We need a driverless cart for customers who still walk parts from store to assembly line: a tape-guided AGV with an open, fixed bin rack on its back. It follows magnetic floor tape, reads the 13.56 MHz floor tags at the stations and only travels forwards on its route. People slide the bins in and out by hand from the side. The rack takes six trays, 600 x 420 mm and up to 140 mm high. We make the trays ourselves. All six together weigh up to 100 kg. Keep every tray's underside between 500 and 1,050 mm above the floor, so nobody kneels or reaches up.

The halls are indoors and dry, but the floors are old: 3% ramps, 3 mm steps at joints (it may have to start against one) and up to 10 mm out of flat across the vehicle. Loaded, it should do at least 0.7 m/s. It must run an eight-hour shift on one charge, on 24 V. The whole thing has to stay within 1,350 mm long, 700 wide and 1,300 high, and under 140 kg empty. It works among people on foot, so it has to see them and stop before it touches them. I want an emergency stop within reach at both ends.

If it dies in an aisle, two people must be able to push it away, even with a flat battery. A worn drive wheel or the battery has to be changed on site without taking the rack off. We'll build about 24 a year. It's a mid-priced product: customers compare us with other integrators, so no luxury, but it can't feel cheap. Processes and suppliers are up to you.

**Design reasoning**

**What the floor and the trays demand**

I plan for 115 kg empty, so 215 kg loaded. A 3% ramp takes 215 x 9.81 x 0.03 = 63 N, a start at 0.3 m/s² takes 65 N and rolling at 1.5% takes 32 N: 160 N in all. The hard case is a start against a 3 mm step. A 75 mm caster then needs 0.43 of its load as push (14.7/34.5 from the wheel's geometry). Grip on the drive tyres therefore matters as much as torque.

**Three points on the floor, and no springs**

Two driven wheels steer by their difference in speed, which saves a steering motor. With fixed casters around them, a floor 10 mm out of flat would lift a tyre. Sprung drive wheels cure that, but their load is set once. Set for the empty vehicle, they carry about 580 N together. At friction 0.6 that grips with 350 N. Loaded, the rear casters would then carry about 880 N and ask 375 N at the step. Set for 1,020 N, they would take 90% of the empty weight off the casters.

So each drive wheel shares a rocking arm with a front caster. The tyre is 68 mm behind the pivot and the trailing caster touches the floor 204 mm ahead, so the tyre takes three quarters of the pivot's load. The payload adds 440 N to the tyres by itself. Loaded, they carry about 1,020 N, the front casters 340 N and the rear ones 750 N. Grip is 610 N, and the step asks 0.43 x 750 = 320 N.

The rear casters sit on one beam with a lengthwise pivot. The hull thus stands on three points. The beam rocks 2.2 degrees each way, 13 mm between its casters, before a rubber buffer meets the floor plate.

The arms, beam and forks are milled from 6061, which suits 24 vehicles a year. Bronze bushes turn on 16 mm hardened pins. The arm is weakest at the guide rod's slot. With the loaded vehicle jacked on to its casters, about 500 N at 140 mm bends a section of 27 x 18 mm to roughly 50 MPa; the caster's 55 mm offset adds some twist.

**Drives that fit between the wheels**

At 3,000 rpm and 30:1 a 150 mm wheel runs 0.785 m/s. The ramp start needs 80 N x 0.075 m = 6 N m a wheel and the step 12 N m. A 200 W motor gives 0.64 x 30 x 0.86 = 16.5 N m continuously and 33 N m at peak.

In-line motors don't fit: the bearing housings start 86 mm from the centreline, and the reducer alone takes 72 mm of that. A right-angle hypoid reducer turns the motor lengthwise.

The reducer should carry no vehicle weight. Two 6204 bearings in a turned C45 housing hold a 20 mm axle. The tyre's 510 N acts 48 mm outside the outer bearing, which sees 510 x 88.5/40.5 = 1.1 kN, or about 1.7 kN with 300 N sideways at the floor in a turn, a quarter of its static rating of about 6.5 kN.

**A skin that is also the frame**

An inner frame of 30 mm profile with loose covers is the usual choice for small numbers. Here the tyre's outer face is 36 mm from the skirt, and a wheel must be drawn 29 mm to leave its axle. Profile there would leave 6 mm.

The hull is therefore a welded shell of 3 mm S235 on a 4 mm floor plate, with bulkheads and cross webs. Most of the sheets have laser-cut tabs and slots that locate them for welding, and the finished hull is powder coated. Decks, panel and battery door are 3 mm 5052.

**A rack made for these trays**

Posts stand 430 mm apart in the clear and rails 370 mm, so a 420 mm tray rests at least 20 mm on each rail wherever it lies. Rail tops are at 570, 760 and 950 mm. The lowest opening is 155 mm, under the top members.

With plain caps on the rails, friction alone would hold the trays in bends, which stay near 0.4 m/s². So a 3 mm plate of 5052 closes both ends of every rail and stands 8 mm above it, held by an M8 screw in the rail's core. The plates are 623 mm apart, for a 600 mm tray. Lifted over them, a 140 mm tray needs 148 of the 155 mm.

Welded steel tube would need a jig and fix the tray heights. Slotted 30 x 30 aluminium profile is sawn and drilled, and T-nuts let the rails be set by gauge. A rail with 82 N on it bends about 0.1 mm, so the joints choose the section, not strength.

Four stubs bolted to the hull's sides rise beside the rack's bottom members. Eight brackets tie them together. If the brackets carried rack and payload alone, each would see about 150 N.

**Seeing people**

A bought safety scanner looks through a slot round the nose. Its protective field reaches 1,200 mm from the scanner's axis, or 1,110 mm ahead of the bumper. Suppose the motors fail to brake on a 3% down ramp. The spring brakes follow after 0.4 s, or 314 mm. They give 15 N m a wheel, 400 N in all, and stop the vehicle in another 200 mm. That leaves at least 500 mm for reaction, scanner error and feet, even with the speed gained before the brakes bite. A pressure-sensitive edge stops the vehicle for what lies below the scan, but only on touch: it is 30 mm deep, and from full speed the loaded vehicle runs on for 250 mm. Stop buttons sit on the front panel and on the battery door.

**Power and wiring**

Eight hours at 95 W is 760 Wh. A 24 V, 40 Ah lithium iron phosphate pack holds 960 Wh and ends the shift near 20%. Lead-acid, used to half its charge, would need 63 Ah.

Most of the switchgear and both motor drivers sit on one plate, wired on the bench. Looms run along the sides in saddles and cross the walls in grommets. Motor leads hang in slack bows, since the arms move. Motors, reducers, tyres, casters, sensors, controls and switchgear are bought; one small circuit board, which shares out the 24 V and switches brakes and lamps, is our own.

**Building it and getting back in**

The drive modules and the rear beam are built on the bench and go in from below. The electrical plate is lowered in, the battery slides in through the tail, and the covers follow. The rack is built aside and lowered over the stubs.

The decks are 325 and 365 mm long, so they lift over the rack's bottom members and leave sideways between the posts, under the lowest rails. To change a wheel, jack that side about 70 mm, undo one screw through the gap in the skirt, draw the wheel out and drop it.

A guarded button on the door releases the brakes while it is held. With a flat battery, a jack screw over each arm lifts its tyre about 10 mm, and the vehicle rolls on its casters. On a ramp it then has no brake, and loaded, 63 N pulls against 32 N of rolling. Two rubber chocks therefore travel in a bag strapped to a middle post, above the rear deck. At 25 mm high they pass under the skirt, and they go against the downhill casters before the tyres are lifted and wherever the vehicle is left.

**Check against the brief**

- Size: met. 1,204 x 638 x 1,147 mm of 1,350 x 700 x 1,300, over bumper, isolator handle, the screws of the rail stops and the top screws.
- Mass: 115 kg estimated, to be weighed.
- Trays and their heights: met. Six trays, 570 to 950 mm within 500 to 1,050, and 155 mm of opening for the 148 needed.
- 100 kg payload: with the loaded vehicle jacked on to its casters and at rest, the arm's slot sees about 50 MPa, and 6061-T6 yields at about 240; its notch and fatigue have to be worked out, and the whole rack is to be load-tested.
- Speed: met, 0.785 m/s for the 0.7 asked.
- Tape and 13.56 MHz floor tags: a sensor 28 mm and a reader 39 mm above the floor; reading at full speed is to be tested.
- Ramp: met, 6 of 16.5 N m.
- Start against a 3 mm step: 12 of 16.5 N m, to be tested.
- Floor 10 mm out of flat: met, 13 mm.
- Eight hours on 24 V: 760 of 960 Wh on paper. Two rear scanners at 6 W each will add 96 Wh and leave 11%, and the logic supply cuts out near 8%. The 3% between is too little for an ageing pack, so a larger one has to be chosen, then tested with them.
- Stopping before contact: not met beside the swinging tail, nor below the scan; ahead, to be tested with every field.
- Emergency stop within reach at both ends: not met; one at each end, but only about 300 mm above the floor, so a person has to stoop; to be tested with users.
- Pushing it when dead: provided for, effort to be tested. Loaded and on its casters, a 3 mm step asks 0.43 x 1,055 = about 450 N, so the trays come out first.
- Wheel and battery changed with the rack on: met. The wheel leaves its axle in 29 of 36 mm, and the 240 mm wide battery passes a 268 mm opening.
- Price: not costed; parts and labour at 24 a year have to be priced before release.

Weak spots; I accept only the last:

- The tall rack on a narrow hull is the main one. I estimate that a sideways push at the top starts a lean at 130 N empty and tips the vehicle at 180 N, or 310 N loaded. A label on the outside of each top member warns people not to lean or push there. A tray pulled against its stop drags on the rack too: at the top rails, 180 x 1,147/958 = about 215 N tips the vehicle with little else aboard. The label therefore also tells people to lift each tray over its stop. This still needs a test.
- The drive axle is well forward, so the tail sweeps a radius of about 805 mm, where the scanner doesn't look.
- The drive forks' screws lie under the electrical plate, which must come up before a whole module can be removed.

The chocks, their bag and the labels are bought and not in the model; the parts list needs them too.

To do next; none of it is in the model that follows yet, and all of it holds up the release:

1. Add anti-tip rollers just off the floor, as wide apart as the rack; their clearance and guarding have to be worked out.
2. Raise both stop buttons to hand height on the rack's end posts. Their housings have to clear the trays, as a contact block is 42 mm deep and a post only 30, and their leads need a route into the hull and a plug, so that the rack still lifts off.
3. Put a safety scanner on each rear corner for the tail's swing; work out fields, relay inputs, battery size and price.
4. Cover the space below the front scan with a lower scan, and count any added scanner in the battery's size. A bumper that yields further than the 250 mm run-on would break the length limit.

design.py (build123d, millimetres) builds the pieces and their assembly, and ends with product, the parts list, where each made piece names the folder of its shop programs. Part 1 of 4:

FILE: design.py
"""Tape-guided vehicle with an aluminium bin rack. The nose points to -y; the vehicle's left side is +x."""
from collections import defaultdict
from math import asin, atan2, ceil, cos, degrees, hypot, radians, sin, sqrt, tan

from build123d import *


SIDES = (1, -1)
BASE = (Align.CENTER, Align.CENTER, Align.MIN)
TOP = (Align.CENTER, Align.CENTER, Align.MAX)
CLEAR = {3: 3.4, 4: 4.5, 5: 5.5, 6: 6.6, 8: 9, 10: 11}  # clearance holes
PITCH = {3: 0.5, 4: 0.7, 5: 0.8, 6: 1, 8: 1.25, 10: 1.5, 12: 1.5, 22: 1}

# Hull
SHEET, THIN, BEND_R = 3, 2, 4
HALF_W, NOSE_Y, TAIL_Y, CORNER_R = 250, -598, 550, 75
SKIRT_Z, DECK_Z = 30, 355
HULL_TOP = DECK_Z - SHEET
INNER = HALF_W - SHEET
KNEE_Y, PANEL_SLOPE = -442, 27
TAIL_KNEE_Y, DOOR_SLOPE = 420, 48
HEEL_Y, HEEL_SLOPE = 465, 30
HEEL_Z = SKIRT_Z + (TAIL_Y - HEEL_Y) * tan(radians(HEEL_SLOPE))
DOOR_Y = TAIL_Y - SHEET
DOOR_KNEE_Z = HULL_TOP - (DOOR_Y - TAIL_KNEE_Y) * tan(radians(DOOR_SLOPE))
SLOT_Z, SLOT_H, ARCH_W, ARCH_TOP, ROOT_GAP = 161, 40, 54, 250, 0.4
RELIEF_L, RELIEF_H, RELIEF_SLOPE, RELIEF_R = 190, 52, 55, 25
PLATE_T = 4  # main plate
PLATE_Z = SLOT_Z - PLATE_T
BULKHEAD_YS, PORTAL_Y = (-435, SHEET / 2), 408  # rear faces
WEB_Y, WEB_H = -310, 35  # the rib under the main plate, ahead of the pivot forks; two more flank the rear rocker
WINDOW, WINDOW_Y = 170, 240  # in the main plate; the battery tray covers it
TAB_W, TAB_H, TAB_PLAY, EAR_L, CORNER_EASE = 30, 2.5, 0.25, 15, 2  # the hull's sheets locate each other; tabs and ears are welded and ground flush
WALL_TAB_X, PORTAL_TAB_X, ROOF_TAB_X, TAIL_TAB_X = 160, 190, 130, 100
WELD_NUT = {4: (9, 3.5, 6), 5: (10, 4, 7), 6: (11, 5, 8), 8: (14, 6.5, 10.5)}  # DIN 929: flats, height, hole in the sheet
BULKHEAD_H = HULL_TOP - SHEET - SLOT_Z
LEDGE_X = 223  # inner edge of the top frame
GROMMET_D = 40
LOOM_X, LOOM_Z, SADDLE = 215, 240, (40, 44, 20)  # the looms along the sides
BULKHEAD_WAYS = [(s * x, LOOM_Z) for s in SIDES for x in (50, LOOM_X)]  # grommets
FRONT_WAYS = [way for way in BULKHEAD_WAYS if way[0] != LOOM_X]
PORTAL_WAYS = [(s * x, z) for s in SIDES for x, z in ((LOOM_X, LOOM_Z), (170, 200))]
GLAND_D, GLAND_X, GLAND_Z = 12, 20, 290  # in the front bulkhead, for the scanner's two leads
GROMMETS = [(0, -405), (50, 65), (-50, 65), (180, 490), (-180, 490)]
PANEL = Plane((0, KNEE_Y, HULL_TOP), (1, 0, 0), (0, -sin(radians(PANEL_SLOPE)), cos(radians(PANEL_SLOPE))))
DOOR = Plane((0, TAIL_KNEE_Y, HULL_TOP), (1, 0, 0), (0, sin(radians(DOOR_SLOPE)), cos(radians(DOOR_SLOPE))))

# Covers
SEAM = 1
COVER_W = 2 * HALF_W - SEAM
STRIP_Y, STRIP_L, BLANK_W = -20, 136, 114
DECK_END, SILL = 414, (480, 20)  # the decks end short of the rack's cross members, and lift out between them
FRONT_DECK = (-DECK_END, STRIP_Y - STRIP_L / 2 - SEAM)
REAR_DECK = (STRIP_Y + STRIP_L / 2 + SEAM, DECK_END)
SCREW_X = 238
FRONT_DECK_SCREWS = [(s * SCREW_X, -109 - 148 * n) for s in SIDES for n in range(3)]
REAR_DECK_SCREWS = [(s * SCREW_X, 70 + 126 * n) for s in SIDES for n in range(3)]
BLANK_SCREWS = [(s * 40, STRIP_Y + t * 46) for s in SIDES for t in SIDES]
BRIDGE_SCREWS = [(SCREW_X, STRIP_Y - 46), (SCREW_X, STRIP_Y + 46), (75, STRIP_Y + 46)]
DECK_SCREWS = FRONT_DECK_SCREWS + REAR_DECK_SCREWS + BLANK_SCREWS + [(s * x, y) for s in SIDES for x, y in BRIDGE_SCREWS]
PANEL_L, PANEL_R = 177, 80
PANEL_SCREWS = [(s * x, y) for s in SIDES for x, y in ((SCREW_X, -31), (130, -164))]
DEVICE_HOLE, DEVICE_THREAD, NOTCH_W, NOTCH_TO = 22.5, 22, 3.4, 13.1  # IEC 60947-5-1 with its key notch, and room for the coat
BUTTON_X, BUTTON_Y, BUTTON_PITCH = -190, -54, 64
LAMP_AT, START_AT = (BUTTON_X, BUTTON_Y), (BUTTON_X + BUTTON_PITCH, BUTTON_Y)
STOP_AT, RESET_AT = (BUTTON_X, BUTTON_Y - BUTTON_PITCH), (BUTTON_X + BUTTON_PITCH, BUTTON_Y - BUTTON_PITCH)
SCREEN_AT, SCREEN_FRONT, SCREEN_CUTOUT, SCREEN_DEPTH = (139, -87), (141, 116), (123, 99), 33
DISPLAY, DISPLAY_Y = (124, 84), 8
SCREEN_SCREW_X, SCREEN_CLAMP_Y, GASKET_T, GASKET_GAP = 40, 34, 4, 2.7
DOOR_GAP, LATCH_Y, LATCH_BAR, LATCH_PLAY = 20, 70, 45, 1  # measured down the slope
HINGE_X, HINGE_OFFSET, HINGE_SCREWS, DOOR_SWING = 170, 6, (11, 23), 135
HINGE_Y, HINGE_Z, DOOR_FOOT_Z = TAIL_Y + HINGE_OFFSET, SLOT_Z - 6, SLOT_Z + 2  # the open door lies wholly below the battery's way
REAR_STOP_AT, RELEASE_AT = (-170, 100), (170, LATCH_Y)  # stop button and brake release, on the door's slope
HINGE_XS = [s * HINGE_X + t * HINGE_SCREWS[0] for s in SIDES for t in SIDES]
SOCKET_X, SOCKET_Z = 70, 115  # isolator on the left, charge socket on the right, pendant socket between them

# Bumper, lamps and sensors
BUMPER_L, BUMPER_Z, CARRIER_H, CARRIER_D, EDGE_H, EDGE_D = 456, 47.5, 35, 8, 30, 30
BUMPER_SCREWS, BUMPER_LEAD_X, BUMPER_HOLE = (-150, -50, 50, 150), 100, 12
EDGE_KEY_X, EDGE_KEY_L = BUMPER_SCREWS[-1] + 5, 20
MARKER_Z, FRONT_MARKER, REAR_MARKER, LEAD_HOLE = 265, (-320, 148), (445, 88), 7
SCANNER_BACK, SCANNER_Z, SCANNER_SIZE, SCANNER_SCREWS = -506, 164, (80, 80, 95), (22, 55)
SOUNDER_AT = (200, -570)
TAPE_Y, TAPE_Z, TAPE_L, TAPE_EARS = -525, 28, 165, (72, 18)
FOOT_L, FOOT_SCREW = 32, 22  # feet of the sensor brackets
SCANNER_FOOT_X, TAPE_FOOT_X = 22, 60
READER_Y, READER_SCREW_X, READER_SPACER, READER_TUBE, READER_GRIP = -335, 28, 78, (16, 8), 12

# Drive modules. Each swing arm rocks between its drive wheel and a front caster, so the tyres bear half of the weight, laden or empty.
AXLE_Y, WHEEL_D, WHEEL_W, TRACK = -215, 150, 50, 372  # wheel and track
AXLE_Z = WHEEL_D / 2
ARM_L, ARM_RISE, ARM_W, ARM_X = 68, 15, 44, 120
PIVOT_Y, PIVOT_Z = AXLE_Y - ARM_L, AXLE_Z - ARM_RISE
HUB_BOSS_D, LEAD_IN = 86, 0.5
JACK_ARM, ROD_ARM, CASTER_ARM, TOE_L, TOE_T = 102, 125, 232, 265, 18  # ahead of the pivot
ARM_BELLY, ARM_BACK, ARM_KNEE, ARM_NECK, ARM_R = 20, 44, 100, (45, 82), 15
PIN_D, PIN_PLAY, PIN_FLAT, PIN_FLAT_W = 16, 0.05, 1, 6
BUSH_D, BUSH_L, BUSH_FLANGE_D, BUSH_FLANGE_T, BUSH_PRESS = 20, 16, 26, 2, 0.04
FORK_W, FORK_L, FORK_WEB, FORK_TOE, FORK_R = 72, 40, 30, 18, 11
THREAD_DEPTH = 19  # M8 in fork, axle and guide rod
FORK_GAP = ARM_W + 2 * BUSH_FLANGE_T + 0.6
FORK_H = PLATE_Z - PIVOT_Z
CHEEK_X = (FORK_W + FORK_GAP) / 4
FORK_SCREWS = [(s * 20, t * 11) for s in SIDES for t in SIDES]
DOWEL_X, DOWEL_D, DOWEL_L, DOWEL_PROUD, DOWEL_PRESS, DOWEL_PLAY = 30, 6, 16, 3.5, 0.02, 0.1  # two in each fork set its wheel straight
DOWEL_DEPTH, DOWEL_DRILL = DOWEL_L - DOWEL_PROUD + 1, DOWEL_D - 0.2
DOWELS = [(s * DOWEL_X, 0) for s in SIDES]
BEARING_BORE, BEARING_D, BEARING_W, BEARING_PRESS = 20, 47, 14, 0.01  # 6204 on k6
HOUSING_D, HOUSING_L, HOUSING_FLANGE, HOUSING_LIP, LIP_BORE, HOUSING_PLAY = 56, 62, 12, 3, 41, 0.04
HOUSING_X = ARM_X - ARM_W / 2 - HOUSING_FLANGE
HUB_BOLT_CIRCLE = 72
HUB_BOLTS = [(s * HUB_BOLT_CIRCLE / sqrt(8), t * HUB_BOLT_CIRCLE / sqrt(8)) for s in SIDES for t in SIDES]
REDUCER_W, REDUCER_H, REDUCER_NECK, REDUCER_SPIGOT, HYPOID_OFFSET, RATIO = 72, 80, 60, 4, 10, 30
REDUCER_X = HOUSING_X - REDUCER_W / 2
INNER_BEARING_X = HOUSING_X + REDUCER_SPIGOT + 0.5
OUTER_BEARING_X = HOUSING_X + HOUSING_L - HOUSING_LIP - BEARING_W
HUB_X = OUTER_BEARING_X + BEARING_W
HUB_D, HUB_L, HUB_NOSE_D, HUB_LAND_D, HUB_RIM_D, TYRE_PRESS, TYRE_LIP = 120, 30, 36, 28.5, 106, 0.09, 2
HUB_NOSE_L = (TRACK - WHEEL_W) / 2 - HUB_X
WHEEL_PULL = HUB_L + 2  # drawn out so far, a wheel is 3 off its axle and 4 short of the skirt, and drops out
AXLE_START, AXLE_END, DRIVE_D, SHOULDER_D, SLIP = 14, HUB_X + HUB_L - 1, 17, 26, 0.03
DRIVE_END = HOUSING_X + 3
DRIVE_KEY, WHEEL_KEY = (5, 40, 3, REDUCER_X), (6, 22, 3.5, HUB_X + HUB_L / 2)  # DIN 6885: size, length, depth in the shaft, place
MOTOR_FRAME, MOTOR_D, MOTOR_L, MOTOR_FLANGE, MOTOR_PILOT, MOTOR_SHAFT = 60, 58, 85, 8, 50, 14
MOTOR_BOLTS = [(s * 70 / sqrt(8), t * 70 / sqrt(8)) for s in SIDES for t in SIDES]
BRAKE_L, ENCODER_L, PLUG_X, PLUG_Z = 32, 24, 10, 35
ROD_Y, JACK_Y = PIVOT_Y - ROD_ARM, PIVOT_Y - JACK_ARM
ROD_D, ROD_L, ROD_THREAD, ROD_STUD, TOMMY_D, TOMMY_Z = 14, 60, 10, 20, 4, -48
ROD_SLOT = (ROD_D + 14, ROD_D + 3)
BUMP_D, BUMP_L, WASHER_D, WASHER_T = 24, 20, 30, 2.5
JACK_L, JACK_TRAVEL = 40, 16  # wound down on to its head, the jack screw tips the arm and lifts the tyre 10 off the floor

# Casters
CASTER_X, CASTER_Y, CASTER_H, CASTER_D, CASTER_TRAIL, CASTER_PLATE = 175, PIVOT_Y - CASTER_ARM, 100, 75, 28, (92, 62, 4)
CASTER_HOLES = [(s * 37.5, t * 22.5) for s in SIDES for t in SIDES]  # 75 x 45
OUTRIGGER, PAD_T = (104, 74), 8
TOE_Z, TOE_SCREWS = CASTER_H + PAD_T - PIVOT_Z, (-20, 20)  # the outrigger of a front caster is screwed under the toe

# Rear rocker. It carries both rear casters on one lengthwise pivot, so the hull stands on three points and a twisted floor unloads no tyre.
ROCKER_Y, ROCKER_ARM, ROCKER_H, ROCKER_END_W, ROCKER_NECK, ROCKER_R = 395, 170, 34, 66, (95, 120), 15
ROCKER_Z, ROCKER_L = CASTER_H + ROCKER_H / 2, 2 * ROCKER_ARM + CASTER_PLATE[0]
ROCKER_SCREWS = [(s * ROCKER_ARM + x, y) for s in SIDES for x, y in CASTER_HOLES]
ROCKER_PAD, FLANGE_W, FLANGE_T, CHEEK_TOE = 100, 84, 10, 20  # the fork's flange is screwed under a welded pad
FLANGE_SCREWS = [(s * 32, t * 32) for s in SIDES for t in SIDES]
FLANGE_Z = PLATE_Z - PAD_T - ROCKER_Z
BUFFER_X, BUFFER_D, BUFFER_H, BUFFER_PLATE, BUFFER_STUD = 195, 25, 15, 2, 12
WEB_YS = (WEB_Y, ROCKER_Y - ROCKER_PAD / 2, ROCKER_Y + ROCKER_PAD / 2 + SHEET)

# Battery and electrics
BATTERY, BATTERY_Y, STRAP_W, STRAP_SCREW_X = (240, 320, 110), 290, 60, 18
STRAP_PAD, PAD_SQUEEZE = (56, 14, 4), 1.2
STRAP_H = BATTERY[2] + STRAP_PAD[2] - PAD_SQUEEZE
STRAP_SCREWS = [(s * STRAP_SCREW_X, BATTERY_Y + t * (BATTERY[1] / 2 + FOOT_SCREW)) for s in SIDES for t in SIDES]
FUSE_AT, BRANCH_FUSES_AT, CHARGE_RELAY_AT, FUSE_SCREW_Y = (185, 200), (-185, 182), (-185, 290), 40
BAY_SCREWS = [(x, y + s * FUSE_SCREW_Y) for x, y in (FUSE_AT, BRANCH_FUSES_AT, CHARGE_RELAY_AT) for s in SIDES]
GEAR_Y, GEAR_SIZE, SPACER_H = -255, (440, 282), 20  # electrical plate
GEAR_Z = SLOT_Z + SPACER_H + THIN
GEAR_SCREWS = [(s * 190, GEAR_Y + t * 131) for s in SIDES for t in SIDES]
DIN_Y, DIN_L, DIN_SCREWS, END_CLAMP_X, CLINCH_D = -325, 436, (-180, -60, 60, 180), 212, 5.4
PLC_X, RELAY_X, CONVERTER_X, BREAKER_X, CONTACTOR_XS, GUARD_X, BLOCK_X = -150, -53, 8, 47, (80, 135), 165, 190
DIN_UNITS = {"PLC": (110, 100, 52, 78), "Safety relay": (68, 100, 82, 112), "Converter": (40, 90, 77, 105),  # width, depth, ledge, height
             "Logic breaker": (18, 80, 52, 75), "Contactor": (45, 80, 62, 92), "Battery guard": (12, 80, 52, 75), "Return terminal": (34, 70, 42, 52)}
DRIVER_X, DRIVER_Y, DRIVER_SCREW_X = 150, -170, 55
RESISTOR_X, RESISTOR_Y, RESISTOR_L, RESISTOR_EAR = 150, -240, 50, (20, 12)
UNIT_SCREWS = [place for s in SIDES for t in SIDES for place in ((s * DRIVER_X + t * DRIVER_SCREW_X, DRIVER_Y), (s * RESISTOR_X + t * RESISTOR_EAR[0], RESISTOR_Y + t * RESISTOR_EAR[1]))]
GEAR_NUTS = [(x, DIN_Y) for x in DIN_SCREWS] + UNIT_SCREWS
BOARD, BOARD_R, BOARD_T, STANDOFF_L, STANDOFF_D = (160, 76), 3, 1.6, 10, 4.2
BOARD_Z = GEAR_Z - THIN + STANDOFF_L
BOARD_SCREWS = [(s * 74, t * 32) for s in SIDES for t in SIDES]
BOARD_ROW, BOARD_PITCH = 30, 20  # its two rows of sockets
BOARD_SOCKETS = {name: ((n - 3) * BOARD_PITCH, row * BOARD_ROW) for row, names in (
    (-1, ("PLC", "relay", "supply", "enable", "screen", "commands", "sounder")),
    (1, ("front right lamp", "rear right lamp", "right brake", "release", "left brake", "rear left lamp", "front left lamp"))) for n, name in enumerate(names)}
BOARD_SOCKETS.update({f"{hand} driver": (-3 * BOARD_PITCH, s * BOARD_PITCH / 2) for s, hand in zip(SIDES, ("left", "right"))})

# Weld nuts on the main plate: (thread, +1 above or -1 below it, places)
PLATE_NUTS = [(5, -1, [(s * SCANNER_FOOT_X, SCANNER_BACK + FOOT_SCREW) for s in SIDES] + BAY_SCREWS),
              (5, 1, [(s * TAPE_FOOT_X, TAPE_Y + FOOT_SCREW) for s in SIDES]),
              (6, -1, GEAR_SCREWS + STRAP_SCREWS), (6, 1, [(s * READER_SCREW_X, READER_Y) for s in SIDES]), (8, -1, [(s * ARM_X, JACK_Y) for s in SIDES])]

# Rack
PROFILE, SLOT_W, SLOT_LIP, SLOT_ROOM, SLOT_D, CORE_D, VOID_D, VOID_PITCH = 30, 8.2, 2.2, 16.5, 9, 6.8, 4.2, 23.2  # 30 x 30, slot 8
HALF = PROFILE / 2
STUB_GAP = 1.5  # between each stub and the rack; the brackets' slots take it up, on a hull 497 to 503 wide
RACK_W, RACK_L, RACK_H = 2 * (HALF_W + STUB_GAP + 2 * PROFILE), 950, 780
RACK_TOP = DECK_Z + RACK_H
POST_X, POST_Y = RACK_W / 2 - HALF, RACK_L / 2 - HALF
LONG_L, CROSS_L, MIDDLE_L = RACK_L - 2 * PROFILE, RACK_W - 2 * PROFILE, RACK_H - 2 * PROFILE
RAIL_PITCH = 190
RAIL_ZS = [DECK_Z + 200 + n * RAIL_PITCH for n in range(3)]
STUB_Y, STUB_L, STUB_BOLT_ZS = 228, 160, (255, 325)
STUB_NOTCH_L, STUB_NOTCH_D = PROFILE + 6, 2  # in the decks' edges, so that they go in and lift out between the stubs of a narrow hull too
BRACKET_W, BRACKET_T, CORNER_PLATE_T, CAP_T = 28, 4, 4, 4
RAIL_STOP_T, RAIL_STOP_H = 3, 8  # a tray is lifted over the stops
TAP_DEPTH, RAIL_TAP_DEPTH = 24, 11  # in the profile's core; a rail's thread ends short of the screw that crosses it


# ---- Sketches that several pieces share

def outline(*corners):
    """A polygon from corners (u, v) or (u, v, radius)."""
    points = [c[:2] for c in corners]
    area = sum(a[0] * b[1] - b[0] * a[1] for a, b in zip(points, points[1:] + points[:1]))
    with BuildSketch() as shape:
        Polygon(*(points if area > 0 else points[::-1]), align=None)
        for corner in corners:
            if len(corner) == 3:
                fillet(shape.vertices().sort_by_distance((*corner[:2], 0))[0], corner[2])
    return shape.sketch


def symmetric(*corners):
    """A polygon from the corners of its right half."""
    return outline(*corners, *[(-c[0], *c[1:]) for c in corners[::-1]])


def slot(length, width):
    with BuildSketch() as shape:
        SlotOverall(length, width)
    return shape.sketch


def keyed_hole():
    """The cut-out for a 22 mm device; its notch keeps the device from turning."""
    with BuildSketch() as shape:
        Circle(DEVICE_HOLE / 2)
        Rectangle(NOTCH_W, NOTCH_TO, align=(Align.CENTER, Align.MIN))
    return shape.sketch


def folded(points, thickness, radius):
    """The edge view of a bent sheet: one face follows the points, the metal lies to their left."""
    ways = [(Vector(b) - Vector(a)).normalized() for a, b in zip(points, points[1:])]
    near, far = [], []
    for point, before, after in zip(points, ways[:1] + ways, ways + ways[-1:]):
        across = Vector(-before.Y - after.Y, before.X + after.X) * (thickness / (1 + before.dot(after)))
        turn = before.cross(after).Z
        radii = [(), ()] if abs(turn) < 1e-6 else [(radius + thickness,), (radius,)][::1 if turn > 0 else -1]
        near.append((*point, *radii[0]))
        far.append((point[0] + across.X, point[1] + across.Y, *radii[1]))
    return outline(*near, *far[::-1])


def plan(inset, tail, ease=0):
    """The hull from above, inset from its skin; ease keeps a plate's corners clear of the rolled ones."""
    return symmetric((HALF_W - inset, NOSE_Y + inset, CORNER_R - inset + ease), (HALF_W - inset, tail))


def pair(x, y, width, height):
    """Two rectangles, one on each side of the middle."""
    with BuildSketch() as shape:
        with Locations((x, y), (-x, y)):
            Rectangle(width, height)
    return shape.sketch


def tabs(x, edge):
    return pair(x, edge, TAB_W, 2 * TAB_H)


def tab_slots(x, y):
    """For the tabs of a sheet whose middle lies at y."""
    return pair(x, y, TAB_W + TAB_PLAY, SHEET + TAB_PLAY)


def panel_height(y):
    return HULL_TOP - (KNEE_Y - y) * tan(radians(PANEL_SLOPE))


def down(plane, distance):
    """(y, z) of a point on a slope."""
    return tuple(plane.from_local_coords((0, distance, 0)))[1:]


def section():
    """30 x 30 profile with four 8 mm T-slots."""
    lip, floor = HALF - SLOT_LIP, HALF - SLOT_D
    groove = symmetric((SLOT_W / 2, HALF), (SLOT_W / 2, lip), (SLOT_ROOM / 2, lip), (SLOT_ROOM / 2, lip - 3), (SLOT_ROOM / 2 - (lip - 3 - floor), floor))
    with BuildSketch() as shape:
        RectangleRounded(PROFILE, PROFILE, 2)
        with PolarLocations(0, 4):
            add(groove, mode=Mode.SUBTRACT)
        Circle(CORE_D / 2, mode=Mode.SUBTRACT)
        with GridLocations(VOID_PITCH, VOID_PITCH, 2, 2):
            Circle(VOID_D / 2, mode=Mode.SUBTRACT)
    return shape.sketch


def tapped_hole(d, depth):
    """A blind thread down from z = 0, with the tap drill's run-on and point."""
    core = CORE_D / 2 if d == 8 else (d - PITCH[d]) / 2
    floor = depth + 3 * PITCH[d]
    with BuildPart() as hole:
        revolve(Plane.XZ * outline((0, 0), (d / 2, 0), (d / 2, -depth), (core, -depth), (core, -floor), (0, -floor - core * tan(radians(31)))), Axis.Z)
    return hole.part


# ---- Welded hull

def make_shell():
    """One strip round both sides and the nose; a notch in the nose and one at each end take the main plate's ears."""
    run = RELIEF_H / tan(radians(RELIEF_SLOPE))
    corner_x, corner_y = HALF_W - CORNER_R, NOSE_Y + CORNER_R
    with BuildPart() as shell:
        with BuildSketch(Plane.XY.offset(SKIRT_Z)):
            add(plan(0, TAIL_Y))
            add(plan(SHEET, TAIL_Y), mode=Mode.SUBTRACT)
        extrude(amount=HULL_TOP - SKIRT_Z)
        with BuildSketch(Plane.YZ):  # side view with the wheel relief and the scanner slot
            add(outline((NOSE_Y - 1, SKIRT_Z), (AXLE_Y - RELIEF_L / 2, SKIRT_Z, 5), (AXLE_Y - RELIEF_L / 2 + run, SKIRT_Z + RELIEF_H, RELIEF_R),
                        (AXLE_Y + RELIEF_L / 2 - run, SKIRT_Z + RELIEF_H, RELIEF_R), (AXLE_Y + RELIEF_L / 2, SKIRT_Z, 5), (HEEL_Y, SKIRT_Z, BEND_R + SHEET),
                        (TAIL_Y, HEEL_Z, BEND_R + SHEET), (TAIL_Y, PLATE_Z), (TAIL_Y - EAR_L - TAB_PLAY, PLATE_Z), (TAIL_Y - EAR_L - TAB_PLAY, SLOT_Z + TAB_PLAY),
                        (DOOR_Y, SLOT_Z + TAB_PLAY), (DOOR_Y, DOOR_KNEE_Z, BEND_R + SHEET), (TAIL_KNEE_Y, HULL_TOP),
                        (KNEE_Y, HULL_TOP), (corner_y, panel_height(corner_y)), (NOSE_Y - 1, panel_height(corner_y)),
                        (NOSE_Y - 1, SLOT_Z + SLOT_H), (KNEE_Y, SLOT_Z + SLOT_H, 3), (KNEE_Y, SLOT_Z, 3), (NOSE_Y - 1, SLOT_Z)))
        extrude(amount=HALF_W + 1, both=True, mode=Mode.INTERSECT)
        with Locations((0, NOSE_Y, panel_height(NOSE_Y))):
            Box(2 * corner_x, 4 * SHEET, CORNER_R, align=BASE, mode=Mode.SUBTRACT)
        for side in SIDES:  # the top edge follows the panel round each corner
            for angle in map(radians, range(0, 91, 10)):
                out = Vector(side * cos(angle), -sin(angle))
                edge = Vector(side * corner_x, corner_y, panel_height(corner_y + CORNER_R * out.Y)) + out * CORNER_R
                with BuildSketch(Plane(edge, out, out.cross(Vector(0, 0, 1)))):
                    Rectangle(4 * SHEET, CORNER_R, align=(Align.CENTER, Align.MIN))
            loft(mode=Mode.SUBTRACT)
        with BuildSketch(Plane.XZ.offset(-NOSE_Y)):
            with Locations((0, ARCH_TOP - ARCH_W / 2)):
                Circle(ARCH_W / 2)
                Rectangle(ARCH_W, ARCH_TOP - ARCH_W / 2 - SLOT_Z - SLOT_H / 2, align=(Align.CENTER, Align.MAX))
            with Locations((0, ARCH_TOP)):
                Rectangle(ROOT_GAP, ARCH_W)  # butt weld
            with Locations((0, SLOT_Z)):
                Rectangle(TAB_W + TAB_PLAY, 2 * PLATE_T)
            with Locations(*[(x, BUMPER_Z) for x in BUMPER_SCREWS]):
                Circle(WELD_NUT[5][2] / 2)
            with Locations((BUMPER_LEAD_X, BUMPER_Z)):
                Circle(BUMPER_HOLE / 2)
        extrude(amount=-SHEET, mode=Mode.SUBTRACT)
        with BuildSketch(Plane.YZ):
            with Locations(*[(s * STUB_Y, z) for s in SIDES for z in STUB_BOLT_ZS]):
                Circle(CLEAR[8] / 2)
            with Locations((FRONT_MARKER[0], MARKER_Z), (REAR_MARKER[0], MARKER_Z)):
                Circle(LEAD_HOLE / 2)
        extrude(amount=HALF_W, both=True, mode=Mode.SUBTRACT)
    return shell.part


def make_main_plate():
    """Carries drives, casters, battery and electrics; it shuts the bays off from the floor, and its nose is the floor of the scanner slot."""
    with BuildPart() as plate:
        with BuildSketch():
            add(plan(SHEET, TAIL_Y, CORNER_EASE))
            with Locations((0, NOSE_Y + SHEET)):
                Rectangle(TAB_W, 2 * SHEET)
            add(pair(INNER, TAIL_Y - EAR_L / 2, 2 * SHEET, EAR_L))
            with Locations((0, WINDOW_Y)):
                RectangleRounded(WINDOW, WINDOW, 20, mode=Mode.SUBTRACT)
            for x, y in (*[(WALL_TAB_X, y - SHEET / 2) for y in (*BULKHEAD_YS, *WEB_YS)], (PORTAL_TAB_X, PORTAL_Y - SHEET / 2), (TAIL_TAB_X, TAIL_Y - SHEET / 2)):
                add(tab_slots(x, y), mode=Mode.SUBTRACT)
        extrude(amount=PLATE_T)
        for diameter, places in (
                (GROMMET_D, GROMMETS), (DEVICE_HOLE, [SOUNDER_AT]),
                (CLEAR[8], [(s * ARM_X + x, PIVOT_Y + y) for s in SIDES for x, y in [*FORK_SCREWS, (0, -ROD_ARM)]]),
                (DOWEL_D + DOWEL_PLAY, [(s * ARM_X + t * DOWEL_X, PIVOT_Y) for s in SIDES for t in SIDES]),
                (CLEAR[10], [(x, ROCKER_Y + y) for x, y in FLANGE_SCREWS + DOWELS]),  # room for tap and reamer over the rocker pad
                *[(WELD_NUT[d][2], places) for d, _, places in PLATE_NUTS]):
            with Locations(*places):
                Hole(diameter / 2)
    return plate.part


def make_top_frame():
    """The ledge that panel, decks and door lie on."""
    nose = (KNEE_Y - NOSE_Y - SHEET) / cos(radians(PANEL_SLOPE))
    tail = (DOOR_Y - TAIL_KNEE_Y) / cos(radians(DOOR_SLOPE)) - 8
    rim = HALF_W - SHEET - LEDGE_X
    with BuildPart() as frame:
        extrude(Plane.YZ * folded([down(DOOR, tail), (TAIL_KNEE_Y, HULL_TOP), (KNEE_Y, HULL_TOP), down(PANEL, -nose)], SHEET, BEND_R), INNER, both=True)
        with BuildSketch(PANEL):
            with Locations((0, -nose)):
                Rectangle(2 * HALF_W, 2 * PANEL_R)
            add(symmetric((INNER, -nose, PANEL_R), (INNER, 0)), mode=Mode.SUBTRACT)
            add(symmetric((LEDGE_X, rim - nose, 45), (LEDGE_X, -rim, 8)))
            with Locations(*PANEL_SCREWS):
                Circle(WELD_NUT[4][2] / 2)
        extrude(amount=-SHEET, mode=Mode.SUBTRACT)
        with BuildSketch(Plane.XY.offset(HULL_TOP)):
            add(symmetric((LEDGE_X, FRONT_DECK[0] + 10, 4), (LEDGE_X, FRONT_DECK[1] - rim + 2, 4)))
            add(symmetric((LEDGE_X, REAR_DECK[0] + rim, 8), (LEDGE_X, TAIL_KNEE_Y - rim, 8)))
            with Locations((0, STRIP_Y - 15)):
                Circle(20)
            with Locations(*[(s * ARM_X, ROD_Y + 4) for s in SIDES]):  # the driver's way to the guide rods' screws
                RectangleRounded(24, 20, 6)
            add(tab_slots(WALL_TAB_X, BULKHEAD_YS[1] - SHEET / 2))
            add(tab_slots(PORTAL_TAB_X, PORTAL_Y - SHEET / 2))
            with Locations(*DECK_SCREWS):
                Circle(WELD_NUT[4][2] / 2)
        extrude(amount=-SHEET, mode=Mode.SUBTRACT)
        extrude(DOOR * symmetric((LEDGE_X, LATCH_BAR, 8), (LEDGE_X, tail + 1)), -SHEET, mode=Mode.SUBTRACT)
    return frame.part


def wall_outline(ways, tab_x):
    with BuildSketch() as shape:
        add(symmetric((INNER, 0, 2), (INNER, BULKHEAD_H, 2)))
        add(tabs(tab_x, 0))
        with Locations(*[(x, z - SLOT_Z) for x, z in ways]):
            Circle(GROMMET_D / 2, mode=Mode.SUBTRACT)
    return shape.sketch


def make_front_bulkhead():  # shuts the electrical bay off from the open nose
    with BuildPart() as wall:
        with BuildSketch():
            add(wall_outline(FRONT_WAYS, WALL_TAB_X))
            add(tab_slots(ROOF_TAB_X, SLOT_H + SHEET / 2), mode=Mode.SUBTRACT)
            with Locations(*[(s * GLAND_X, GLAND_Z - SLOT_Z) for s in SIDES]):
                Circle(GLAND_D / 2 + 0.25, mode=Mode.SUBTRACT)
        extrude(amount=SHEET)
    return wall.part


def make_bulkhead():
    with BuildPart() as wall:
        with BuildSketch():
            add(wall_outline(BULKHEAD_WAYS, WALL_TAB_X))
            add(tabs(WALL_TAB_X, BULKHEAD_H))
            with Locations((0, 145)), GridLocations(260, 0, 2, 1):
                RectangleRounded(150, 40, 15, mode=Mode.SUBTRACT)  # lets warm air through
        extrude(amount=SHEET)
    return wall.part


def make_portal():  # the battery slides through it
    with BuildPart() as wall:
        with BuildSketch():
            add(wall_outline(PORTAL_WAYS, PORTAL_TAB_X))
            add(tabs(PORTAL_TAB_X, BULKHEAD_H))
            add(symmetric((BATTERY[0] / 2 + 14, -1), (BATTERY[0] / 2 + 14, BATTERY[2] + 30, 15)), mode=Mode.SUBTRACT)
        extrude(amount=SHEET)
    return wall.part


def make_cross_web():
    with BuildPart() as web:
        with BuildSketch():
            add(symmetric((INNER, -WEB_H, 2), (INNER, 0, 2)))
            add(tabs(WALL_TAB_X, 0))
        extrude(amount=SHEET)
    return web.part


def make_rack_sill():  # the rack's front cross member stands on it
    with BuildPart() as sill:
        with BuildSketch():
            RectangleRounded(*SILL, 3)
        extrude(amount=SHEET)
    return sill.part


def make_slot_roof():
    with BuildPart() as roof:
        with BuildSketch():
            add(plan(SHEET, BULKHEAD_YS[0] - SHEET, CORNER_EASE))
            add(tabs(ROOF_TAB_X, BULKHEAD_YS[0] - SHEET))
            add(symmetric((SCANNER_SIZE[0] / 2 + 5, NOSE_Y), (SCANNER_SIZE[0] / 2 + 5, SCANNER_BACK + FOOT_L + 22, 6)), mode=Mode.SUBTRACT)
        extrude(amount=SHEET)
    return roof.part


def make_tail_plate():
    with BuildPart() as tail:
        extrude(Plane.YZ * folded([(HEEL_Y + 2 * SHEET * cos(radians(HEEL_SLOPE)), SKIRT_Z + 2 * SHEET * sin(radians(HEEL_SLOPE))), (TAIL_Y, HEEL_Z), (TAIL_Y, PLATE_Z)], SHEET, BEND_R), INNER, both=True)
        extrude(Plane.XZ.offset(-TAIL_Y) * tabs(TAIL_TAB_X, PLATE_Z), SHEET)
        with BuildSketch(Plane.XZ.offset(-TAIL_Y)):
            with Locations(*[(n * SOCKET_X, SOCKET_Z) for n in (-1, 0, 1)]):
                add(keyed_hole(), rotation=180)
            with Locations(*[(x, HINGE_Z - HINGE_SCREWS[1]) for x in HINGE_XS]):
                Circle(WELD_NUT[5][2] / 2)
        extrude(amount=SHEET, mode=Mode.SUBTRACT)
    return tail.part


def make_rocker_pad():  # welded under the main plate, between two cross webs
    with BuildPart() as pad:
        with BuildSketch():
            RectangleRounded(ROCKER_PAD, ROCKER_PAD, 5)
        extrude(amount=PAD_T)
        with Locations(*FLANGE_SCREWS):
            Hole(8 / 2)  # M8
        with Locations(*DOWELS):
            Hole((DOWEL_D + DOWEL_PLAY) / 2)
    return pad.part


# ---- Covers

def deck(ends, screws, stub_y):
    with BuildPart() as cover:
        with BuildSketch():
            add(symmetric((COVER_W / 2, ends[0], 2), (COVER_W / 2, ends[1], 2)))
            with Locations(*[(s * COVER_W / 2, stub_y) for s in SIDES]):
                RectangleRounded(2 * STUB_NOTCH_D, STUB_NOTCH_L, 1.5, mode=Mode.SUBTRACT)
        extrude(amount=SHEET)
        with Locations(*screws):
            Hole(CLEAR[5] / 2)
    return cover.part


def make_front_deck():
    return deck(FRONT_DECK, FRONT_DECK_SCREWS, -STUB_Y)


def make_rear_deck():
    return deck(REAR_DECK, REAR_DECK_SCREWS, STUB_Y)


def make_blanking_plate():
    with BuildPart() as plate:
        with BuildSketch(), Locations((0, STRIP_Y)):
            RectangleRounded(BLANK_W, STRIP_L, 2)
        extrude(amount=SHEET)
        with Locations(*BLANK_SCREWS):
            Hole(CLEAR[4] / 2)
    return plate.part


def make_deck_bridge():
    with BuildPart() as bridge:
        with BuildSketch(), Locations((COVER_W / 2, STRIP_Y)):
            RectangleRounded((COVER_W - BLANK_W) / 2 - SEAM, STRIP_L, 2, align=(Align.MAX, Align.CENTER))
        extrude(amount=SHEET)
        with Locations(*BRIDGE_SCREWS):
            Hole(CLEAR[5] / 2)
    return bridge.part


def make_control_panel():
    with BuildPart() as panel:
        with BuildSketch():
            add(symmetric((COVER_W / 2, -PANEL_L, PANEL_R), (COVER_W / 2, -SEAM, 2)))
            with Locations(SCREEN_AT):
                RectangleRounded(*SCREEN_CUTOUT, 1.5, mode=Mode.SUBTRACT)
            with Locations(LAMP_AT, START_AT, STOP_AT, RESET_AT):
                add(keyed_hole(), mode=Mode.SUBTRACT)
        extrude(amount=SHEET)
        with Locations(*PANEL_SCREWS):
            Hole(CLEAR[5] / 2)
    return panel.part


def make_screen_clamp():
    half, height = SCREEN_CUTOUT[0] / 2 + 6, SCREEN_DEPTH - SHEET
    with BuildPart() as clamp:
        extrude(Plane.XZ * folded([(half, height), (half, 0), (-half, 0), (-half, height)], THIN, THIN), 10, both=True)
        with GridLocations(2 * SCREEN_SCREW_X, 0, 2, 1):
            Hole(CLEAR[4] / 2)
    return clamp.part


def make_battery_door():
    with BuildPart() as door:
        extrude(Plane.YZ * folded([down(DOOR, DOOR_GAP), (DOOR_Y, DOOR_KNEE_Z), (DOOR_Y, DOOR_FOOT_Z)], SHEET, BEND_R), COVER_W / 2, both=True)
        with BuildSketch(DOOR), Locations((0, LATCH_Y), REAR_STOP_AT, RELEASE_AT):
            add(keyed_hole())
        extrude(amount=SHEET, mode=Mode.SUBTRACT)
        with BuildSketch(Plane.XZ.offset(-TAIL_Y)):
            with Locations(*[(x, HINGE_Z + HINGE_SCREWS[1]) for x in HINGE_XS]):
                Circle(CLEAR[5] / 2)
        extrude(amount=SHEET, mode=Mode.SUBTRACT)
    return door.part


# ---- Brackets and trays

def carrier_section():
    """C-rail for the safety edge: u runs along the height, v out from the nose."""
    return symmetric((CARRIER_H / 2, 0, 0.5), (CARRIER_H / 2, CARRIER_D, 0.5), (9, CARRIER_D), (9, CARRIER_D - 2), (CARRIER_H / 2 - 2, CARRIER_D - 2), (CARRIER_H / 2 - 2, 2))


def make_bumper_carrier():
    with BuildPart() as carrier:
        extrude(carrier_section(), BUMPER_L / 2, both=True)
        with BuildSketch(Plane.ZX):
            with Locations(*[(z, 0) for z in BUMPER_SCREWS]):
                Circle(CLEAR[5] / 2)
            with Locations((BUMPER_LEAD_X, 0)):
                Circle(BUMPER_HOLE / 2 + 2)  # clears the grommet
        extrude(amount=CARRIER_D, mode=Mode.SUBTRACT)
    return carrier.part


def make_scanner_bracket():
    level = SCANNER_Z - SLOT_Z + SCANNER_SCREWS[1]
    with BuildPart() as bracket:
        extrude(Plane.YZ * folded([(0, level + 14), (0, 0), (FOOT_L, 0)], SHEET, BEND_R), 34, both=True)
        with Locations(*[(s * SCANNER_FOOT_X, FOOT_SCREW) for s in SIDES]):
            Hole(CLEAR[5] / 2)
        with BuildSketch(Plane.XZ), Locations(*[(s * SCANNER_SCREWS[0], level) for s in SIDES]):
            SlotCenterToCenter(6, CLEAR[4], rotation=90)
        extrude(amount=-SHEET, mode=Mode.SUBTRACT)
    return bracket.part


def make_tape_sensor_bracket():  # aluminium, to keep iron from the sensor
    level = TAPE_Z + TAPE_EARS[1] - PLATE_Z
    with BuildPart() as bracket:
        extrude(Plane.YZ * folded([(FOOT_L, 0), (0, 0), (0, level - 13)], SHEET, BEND_R), TAPE_L / 2, both=True)
        with Locations(*[(s * TAPE_FOOT_X, FOOT_SCREW) for s in SIDES]):
            Hole(CLEAR[5] / 2)
        with BuildSketch(Plane.XZ):
            with Locations(*[(s * TAPE_EARS[0], level) for s in SIDES]):
                SlotCenterToCenter(10, CLEAR[4], rotation=90)
            with Locations((0, level / 2)):
                RectangleRounded(110, 62, 12)
        extrude(amount=-SHEET, mode=Mode.SUBTRACT)
    return bracket.part


def make_reader_spacer():
    with BuildPart() as spacer:
        Cylinder(READER_TUBE[0] / 2, READER_SPACER, align=BASE)
        Hole(READER_TUBE[1] / 2)
    return spacer.part


def make_battery_tray():
    half = BATTERY[0] / 2 + 1 + THIN
    with BuildPart() as tray:
        extrude(Plane.XZ * folded([(-half, 25), (-half, 0), (half, 0), (half, 25)], THIN, THIN), BATTERY[1] / 2 + FOOT_L + 2, both=True)
        with Locations(*[(x, y - BATTERY_Y) for x, y in STRAP_SCREWS]):
            Hole(CLEAR[6] / 2)
    return tray.part


def make_battery_strap():  # hooks over one end of the battery
    with BuildPart() as strap:
        extrude(Plane.YZ * folded([(-22, STRAP_H), (0, STRAP_H), (0, 0), (FOOT_L + 2, 0)], SHEET, BEND_R), STRAP_W / 2, both=True)
        with BuildSketch(), Locations(*[(s * STRAP_SCREW_X, FOOT_SCREW) for s in SIDES]):
            SlotCenterToCenter(4, CLEAR[6], rotation=90)  # set against the battery
        extrude(amount=SHEET, mode=Mode.SUBTRACT)
    return strap.part


def make_electrical_plate():
    with BuildPart() as plate:
        with BuildSketch(), Locations((0, GEAR_Y)):
            RectangleRounded(*GEAR_SIZE, 6)
            with Locations((0, -GEAR_SIZE[1] / 2)):
                RectangleRounded(70, 42, 8, mode=Mode.SUBTRACT)
                with GridLocations(2 * ARM_X, 0, 2, 1):
                    RectangleRounded(30, 52, 8, mode=Mode.SUBTRACT)  # room for a socket on the jack screws
        extrude(amount=THIN)
        for diameter, places in (
                (CLEAR[6] + 0.4, GEAR_SCREWS), (STANDOFF_D, [(x, DRIVER_Y + y) for x, y in BOARD_SCREWS]), (CLINCH_D, GEAR_NUTS)):
            with Locations(*places):
                Hole(diameter / 2)
    return plate.part


def make_interface_board():
    with BuildPart() as board:
        with BuildSketch():
            RectangleRounded(*BOARD, BOARD_R)
        extrude(amount=BOARD_T)
        with Locations(*BOARD_SCREWS):
            Hole(3.2 / 2)
    return board.part


# ---- Drive module

def arm_outline():
    """Side view about the pivot: the axle boss behind it, and ahead of it the toe, which rises over the front caster."""
    top = TOE_Z + TOE_T
    with BuildSketch() as shape:
        add(outline((-TOE_L, TOE_Z, 2), (-ARM_KNEE, TOE_Z, ARM_R), (-ARM_BELLY / 4, -ARM_BELLY, ARM_R), (ARM_L, -ARM_BELLY), (ARM_L, ARM_BACK),
                    (-ARM_NECK[0], ARM_BACK, ARM_R), (-ARM_NECK[1], top, ARM_R), (-TOE_L, top, 2)))
        with Locations((ARM_L, ARM_RISE)):
            Circle(HUB_BOSS_D / 2)
        fillet(shape.vertices().filter_by_position(Axis.X, ARM_L - HUB_BOSS_D / 2, ARM_L - 1), ARM_R)
    return shape.sketch


def make_swing_arm():
    with BuildPart() as arm:
        extrude(Plane.YZ * arm_outline(), ARM_W / 2, both=True)
        with BuildSketch(Plane.YZ):
            Circle(BUSH_D / 2)
            with Locations((ARM_L, ARM_RISE)):
                Circle(HOUSING_D / 2)
                with Locations(*HUB_BOLTS):
                    Circle(CLEAR[6] / 2)
        extrude(amount=ARM_W / 2, both=True, mode=Mode.SUBTRACT)
        chamfer(arm.edges().filter_by(GeomType.CIRCLE).filter_by(lambda e: round(2 * e.radius) in (BUSH_D, HOUSING_D)), LEAD_IN)
        extrude(Plane((0, -ROD_ARM, TOE_Z), (0, 1, 0), (0, 0, 1)) * slot(*ROD_SLOT), TOE_T, mode=Mode.SUBTRACT)
        with Locations(*[(0, y - CASTER_ARM) for y in TOE_SCREWS]):
            Hole(8 / 2)  # M8
    return arm.part


def fork_outline():
    return symmetric((FORK_W / 2, FORK_H), (FORK_W / 2, -FORK_TOE, 2), (FORK_GAP / 2, -FORK_TOE, 2), (FORK_GAP / 2, FORK_H - FORK_WEB, FORK_R))


def dowel_hole():
    """Reamed down from z = 0, with a lead-in, and the drill's run-on and point."""
    r, core, floor = (DOWEL_D - DOWEL_PRESS) / 2, DOWEL_DRILL / 2, DOWEL_DEPTH + 1
    with BuildPart() as hole:
        revolve(Plane.XZ * outline((0, 0), (r + LEAD_IN, 0), (r, -LEAD_IN), (r, -DOWEL_DEPTH), (core, -DOWEL_DEPTH), (core, -floor), (0, -floor - core * tan(radians(31)))), Axis.Z)
    return hole.part


def make_pivot_fork():
    with BuildPart() as fork:
        extrude(Plane.XZ * fork_outline(), FORK_L / 2, both=True)
        with Locations(Plane.YZ):
            Hole(PIN_D / 2)
        with Locations(*[(x, y, FORK_H) for x, y in FORK_SCREWS]):
            add(tapped_hole(8, THREAD_DEPTH), mode=Mode.SUBTRACT)
        with Locations(*[(s * DOWEL_X, 0, FORK_H) for s in SIDES]):
            add(dowel_hole(), mode=Mode.SUBTRACT)
        with Locations(Plane((CHEEK_X, FORK_L / 2, 0), z_dir=(0, 1, 0))):
            Cylinder(6 / 2, FORK_L / 2, align=TOP, mode=Mode.SUBTRACT)  # M6
    return fork.part


def pin_profile():
    r = (PIN_D - PIN_PLAY) / 2
    return [(0, 0), (r - 1, 0), (r, 1), (r, FORK_W - 1), (r - 1, FORK_W), (0, FORK_W)]


def make_pivot_pin():
    with BuildPart() as pin:
        revolve(Plane.XZ * outline(*pin_profile()), Axis.Z)
        with Locations((PIN_D - PIN_FLAT, 0, FORK_W / 2 + CHEEK_X)):
            Box(PIN_D, PIN_D, PIN_FLAT_W, mode=Mode.SUBTRACT)  # flat for the set screw
    return pin.part


def bush_profile():
    r = (BUSH_D + BUSH_PRESS) / 2
    return [(PIN_D / 2 + 0.5, -BUSH_FLANGE_T), (BUSH_FLANGE_D / 2, -BUSH_FLANGE_T), (BUSH_FLANGE_D / 2, 0), (r, 0), (r, BUSH_L - 0.5), (r - 0.5, BUSH_L),
            (PIN_D / 2 + 0.4, BUSH_L), (PIN_D / 2 + 0.01, BUSH_L - 0.4), (PIN_D / 2 + 0.01, 0.5 - BUSH_FLANGE_T)]


def make_pivot_bush():
    with BuildPart() as bush:
        revolve(Plane.XZ * outline(*bush_profile()), Axis.Z)
    return bush.part


def housing_profile():
    r, seat = (HOUSING_D - HOUSING_PLAY) / 2, HOUSING_L - HOUSING_LIP
    return [(BEARING_D / 2 + 1, 0), (HUB_BOSS_D / 2 - 0.5, 0), (HUB_BOSS_D / 2, 0.5), (HUB_BOSS_D / 2, HOUSING_FLANGE), (r, HOUSING_FLANGE), (r, HOUSING_L - 1), (r - 1, HOUSING_L),
            (LIP_BORE / 2, HOUSING_L), (LIP_BORE / 2, seat), (BEARING_D / 2, seat), (BEARING_D / 2, 1)]


def make_bearing_housing():
    with BuildPart() as housing:
        revolve(Plane.XZ * outline(*housing_profile()), Axis.Z)
        with Locations(*HUB_BOLTS):
            Hole(CLEAR[6] / 2)
    return housing.part


def axle_profile():
    """(radius, distance from the vehicle's middle): reducer seat, bearing seat, shoulder, bearing seat, wheel seat."""
    drive, seat, wheel = (DRIVE_D - SLIP) / 2, (BEARING_BORE + BEARING_PRESS) / 2, (BEARING_BORE - SLIP) / 2
    shoulder = INNER_BEARING_X + BEARING_W
    return [(0, AXLE_START), (drive - 1, AXLE_START), (drive, AXLE_START + 1), (drive, DRIVE_END), (seat - 0.5, DRIVE_END), (seat, DRIVE_END + 0.5), (seat, shoulder), (SHOULDER_D / 2, shoulder),
            (SHOULDER_D / 2, OUTER_BEARING_X), (seat, OUTER_BEARING_X), (seat, HUB_X - 0.5), (wheel, HUB_X - 0.5), (wheel, AXLE_END - 1), (wheel - 1, AXLE_END), (0, AXLE_END)]


def make_axle():
    with BuildPart() as axle:
        revolve(Plane.XZ * outline(*axle_profile()), Axis.Z)
        for (size, length, depth, place), diameter in ((DRIVE_KEY, DRIVE_D), (WHEEL_KEY, BEARING_BORE)):
            extrude(Plane((diameter / 2 - depth, 0, place), (0, 0, 1), (1, 0, 0)) * slot(length, size), size, mode=Mode.SUBTRACT)
        with Locations((0, 0, AXLE_END)):
            add(tapped_hole(8, THREAD_DEPTH), mode=Mode.SUBTRACT)
    return axle.part


def hub_profile():
    bore, end, lip, back = BEARING_BORE / 2, HUB_NOSE_L + WHEEL_W, HUB_D / 2 + TYRE_LIP, HUB_NOSE_L - TYRE_LIP
    return [(bore + 0.5, 0), (HUB_LAND_D / 2, 0), (HUB_LAND_D / 2, 0.8), (HUB_NOSE_D / 2, 0.8), (HUB_NOSE_D / 2, back), (lip - 0.5, back), (lip, back + 0.5), (lip, HUB_NOSE_L), (HUB_D / 2, HUB_NOSE_L), (HUB_D / 2, end - 1), (HUB_D / 2 - 1, end),
            (HUB_RIM_D / 2, end), (HUB_RIM_D / 2, HUB_L + 3), (HUB_RIM_D / 2 - 3, HUB_L), (bore, HUB_L), (bore, 0.5)]

HUB_KEYWAY = BEARING_BORE / 2 + WHEEL_KEY[0] - WHEEL_KEY[2] + 0.3


def make_wheel_hub():
    with BuildPart() as hub:
        revolve(Plane.XZ * outline(*hub_profile()), Axis.Z)
        Box(HUB_KEYWAY, WHEEL_KEY[0], HUB_L, align=(Align.MIN, Align.CENTER, Align.MIN), mode=Mode.SUBTRACT)
    return hub.part


def rod_profile():
    thread, end = ROD_THREAD / 2, -ROD_L - ROD_STUD
    return [(0, end), (thread - 1, end), (thread, end + 1), (thread, -ROD_L), (ROD_D / 2 - 0.5, -ROD_L), (ROD_D / 2, 0.5 - ROD_L), (ROD_D / 2, 0), (0, 0)]


def make_guide_rod():
    with BuildPart() as rod:
        revolve(Plane.XZ * outline(*rod_profile()), Axis.Z)
        add(tapped_hole(8, THREAD_DEPTH), mode=Mode.SUBTRACT)
        with Locations(Plane.YZ.shift_origin((0, 0, TOMMY_Z))):
            Hole(TOMMY_D / 2)  # for a pin that holds it while it is tightened
    return rod.part


def make_outrigger():
    """Carries a front caster beside the arm's toe; about the swivel axis, with +x outward."""
    toe = ARM_X - CASTER_X
    with BuildPart() as outrigger:
        extrude(outline(*[(x, s * y, 5) for s in SIDES for x, y in ((toe - ARM_W / 2, TOE_L - CASTER_ARM), (-OUTRIGGER[1] / 2, OUTRIGGER[0] / 2), (OUTRIGGER[1] / 2, OUTRIGGER[0] / 2))[::s]]), PAD_T)
        with Locations(*[(v, u) for u, v in CASTER_HOLES]):
            Hole(8 / 2)  # M8
        with Locations(*[(toe, y) for y in TOE_SCREWS]):
            Hole(CLEAR[8] / 2)
    return outrigger.part


# ---- Rear rocker

def rocker_outline():
    """From above: as wide as a swing arm in the fork, and wider over each caster."""
    half = [(ROCKER_NECK[0], ARM_W / 2, ROCKER_R), (ROCKER_NECK[1], ROCKER_END_W / 2, ROCKER_R), (ROCKER_L / 2, ROCKER_END_W / 2, 6)]
    return symmetric(*[(x, -y, radius) for x, y, radius in half], *half[::-1])


def make_rear_rocker():
    """About its pivot, which is y."""
    with BuildPart() as rocker:
        extrude(rocker_outline(), ROCKER_H / 2, both=True)
        with Locations(Plane.XZ):
            Hole(BUSH_D / 2)
        chamfer(rocker.edges().filter_by(GeomType.CIRCLE).filter_by(lambda e: round(2 * e.radius) == BUSH_D), LEAD_IN)
        with Locations(*[Plane((x, y, -ROCKER_H / 2), z_dir=(0, 0, -1)) for x, y in ROCKER_SCREWS]):
            add(tapped_hole(8, THREAD_DEPTH), mode=Mode.SUBTRACT)
        with Locations(*[(s * BUFFER_X, 0, ROCKER_H / 2) for s in SIDES]):
            add(tapped_hole(6, BUFFER_STUD + 2), mode=Mode.SUBTRACT)
    return rocker.part


def rocker_flange():
    with BuildSketch() as shape:
        RectangleRounded(FLANGE_W, FLANGE_W, 6)
    return shape.sketch


def rocker_cheek(side):
    with BuildSketch() as shape, Locations((0, side * CHEEK_X)):
        RectangleRounded(FORK_L, (FORK_W - FORK_GAP) / 2, 2)
    return shape.sketch


def make_rocker_fork():
    """About the pivot, which is y; it takes the same pin, bushes and set screw as a swing arm's fork."""
    under = FLANGE_Z - FLANGE_T
    with BuildPart() as fork:
        extrude(Plane.XY.offset(under) * rocker_flange(), FLANGE_T)
        for side in SIDES:
            extrude(Plane.XY.offset(-CHEEK_TOE) * rocker_cheek(side), CHEEK_TOE + under)
        with Locations(Plane.XZ):
            Hole(PIN_D / 2)
        with Locations((0, -CHEEK_X, 0)):
            Cylinder(6 / 2, CHEEK_TOE, align=TOP, mode=Mode.SUBTRACT)  # M6
        with Locations(*FLANGE_SCREWS):
            Hole(CLEAR[8] / 2)
        with Locations(*[(x, y, FLANGE_Z) for x, y in DOWELS]):
            add(dowel_hole(), mode=Mode.SUBTRACT)
    return fork.part


# ---- Rack

def member(length, tapped=(), bores=(), screw=8, head=14, depth=TAP_DEPTH):
    """A length of profile along z. tapped: the ends with M8 in the core; bores: where a screw crosses it, its head sunk in the +y slot."""
    with BuildPart() as bar:
        extrude(section(), length)
        for z in tapped:
            with Locations((0, 0, z)):
                Cylinder(8 / 2, 2 * depth, mode=Mode.SUBTRACT)
        for z in bores:
            with Locations(Plane((0, HALF, z), z_dir=(0, 1, 0))):
                CounterBoreHole(CLEAR[screw] / 2, head / 2, SLOT_D)
    return bar.part


def make_corner_post():
    return member(RACK_H, tapped=[RACK_H], bores=[HALF])


def make_middle_post():
    return member(MIDDLE_L, tapped=[0, MIDDLE_L])


def make_bottom_member():
    return member(LONG_L, tapped=[0, LONG_L], bores=[LONG_L / 2])


def make_top_member():
    return member(LONG_L, bores=[LONG_L / 2])


def make_cross_member():
    return member(CROSS_L)


def make_bin_rail():
    return member(RACK_W, tapped=[0, RACK_W], bores=[HALF, RACK_W - HALF], screw=6, head=13, depth=RAIL_TAP_DEPTH)


def make_stub():
    return member(STUB_L)


def make_rail_stop():
    """Closes a rail's end and keeps the tray on it; x is up."""
    with BuildPart() as plate:
        extrude(outline((-HALF, -HALF, 2), (HALF + RAIL_STOP_H, -HALF, 4), (HALF + RAIL_STOP_H, HALF, 4), (-HALF, HALF, 2)), RAIL_STOP_T)
        Hole(CLEAR[8] / 2)
    return plate.part


CORNER_SCREWS = [(n * PROFILE, 0) for n in (1, 2)] + [(0, n * PROFILE) for n in (1, 2)]


def make_corner_plate():
    reach = 2 * PROFILE + HALF
    with BuildPart() as plate:
        extrude(outline((-HALF, -HALF, 2), (reach, -HALF, 2), (reach, HALF, 2), (HALF, HALF, 4), (HALF, reach, 2), (-HALF, reach, 2)), CORNER_PLATE_T)
        Hole(CLEAR[8] / 2)
        with Locations(*CORNER_SCREWS):
            Hole(CLEAR[6] / 2)
    return plate.part


# ---- Bought: standard parts

def ring(bore, outside, height):
    with BuildPart() as part:
        Cylinder(outside / 2, height, align=BASE)
        Hole(bore / 2)
    return part.part
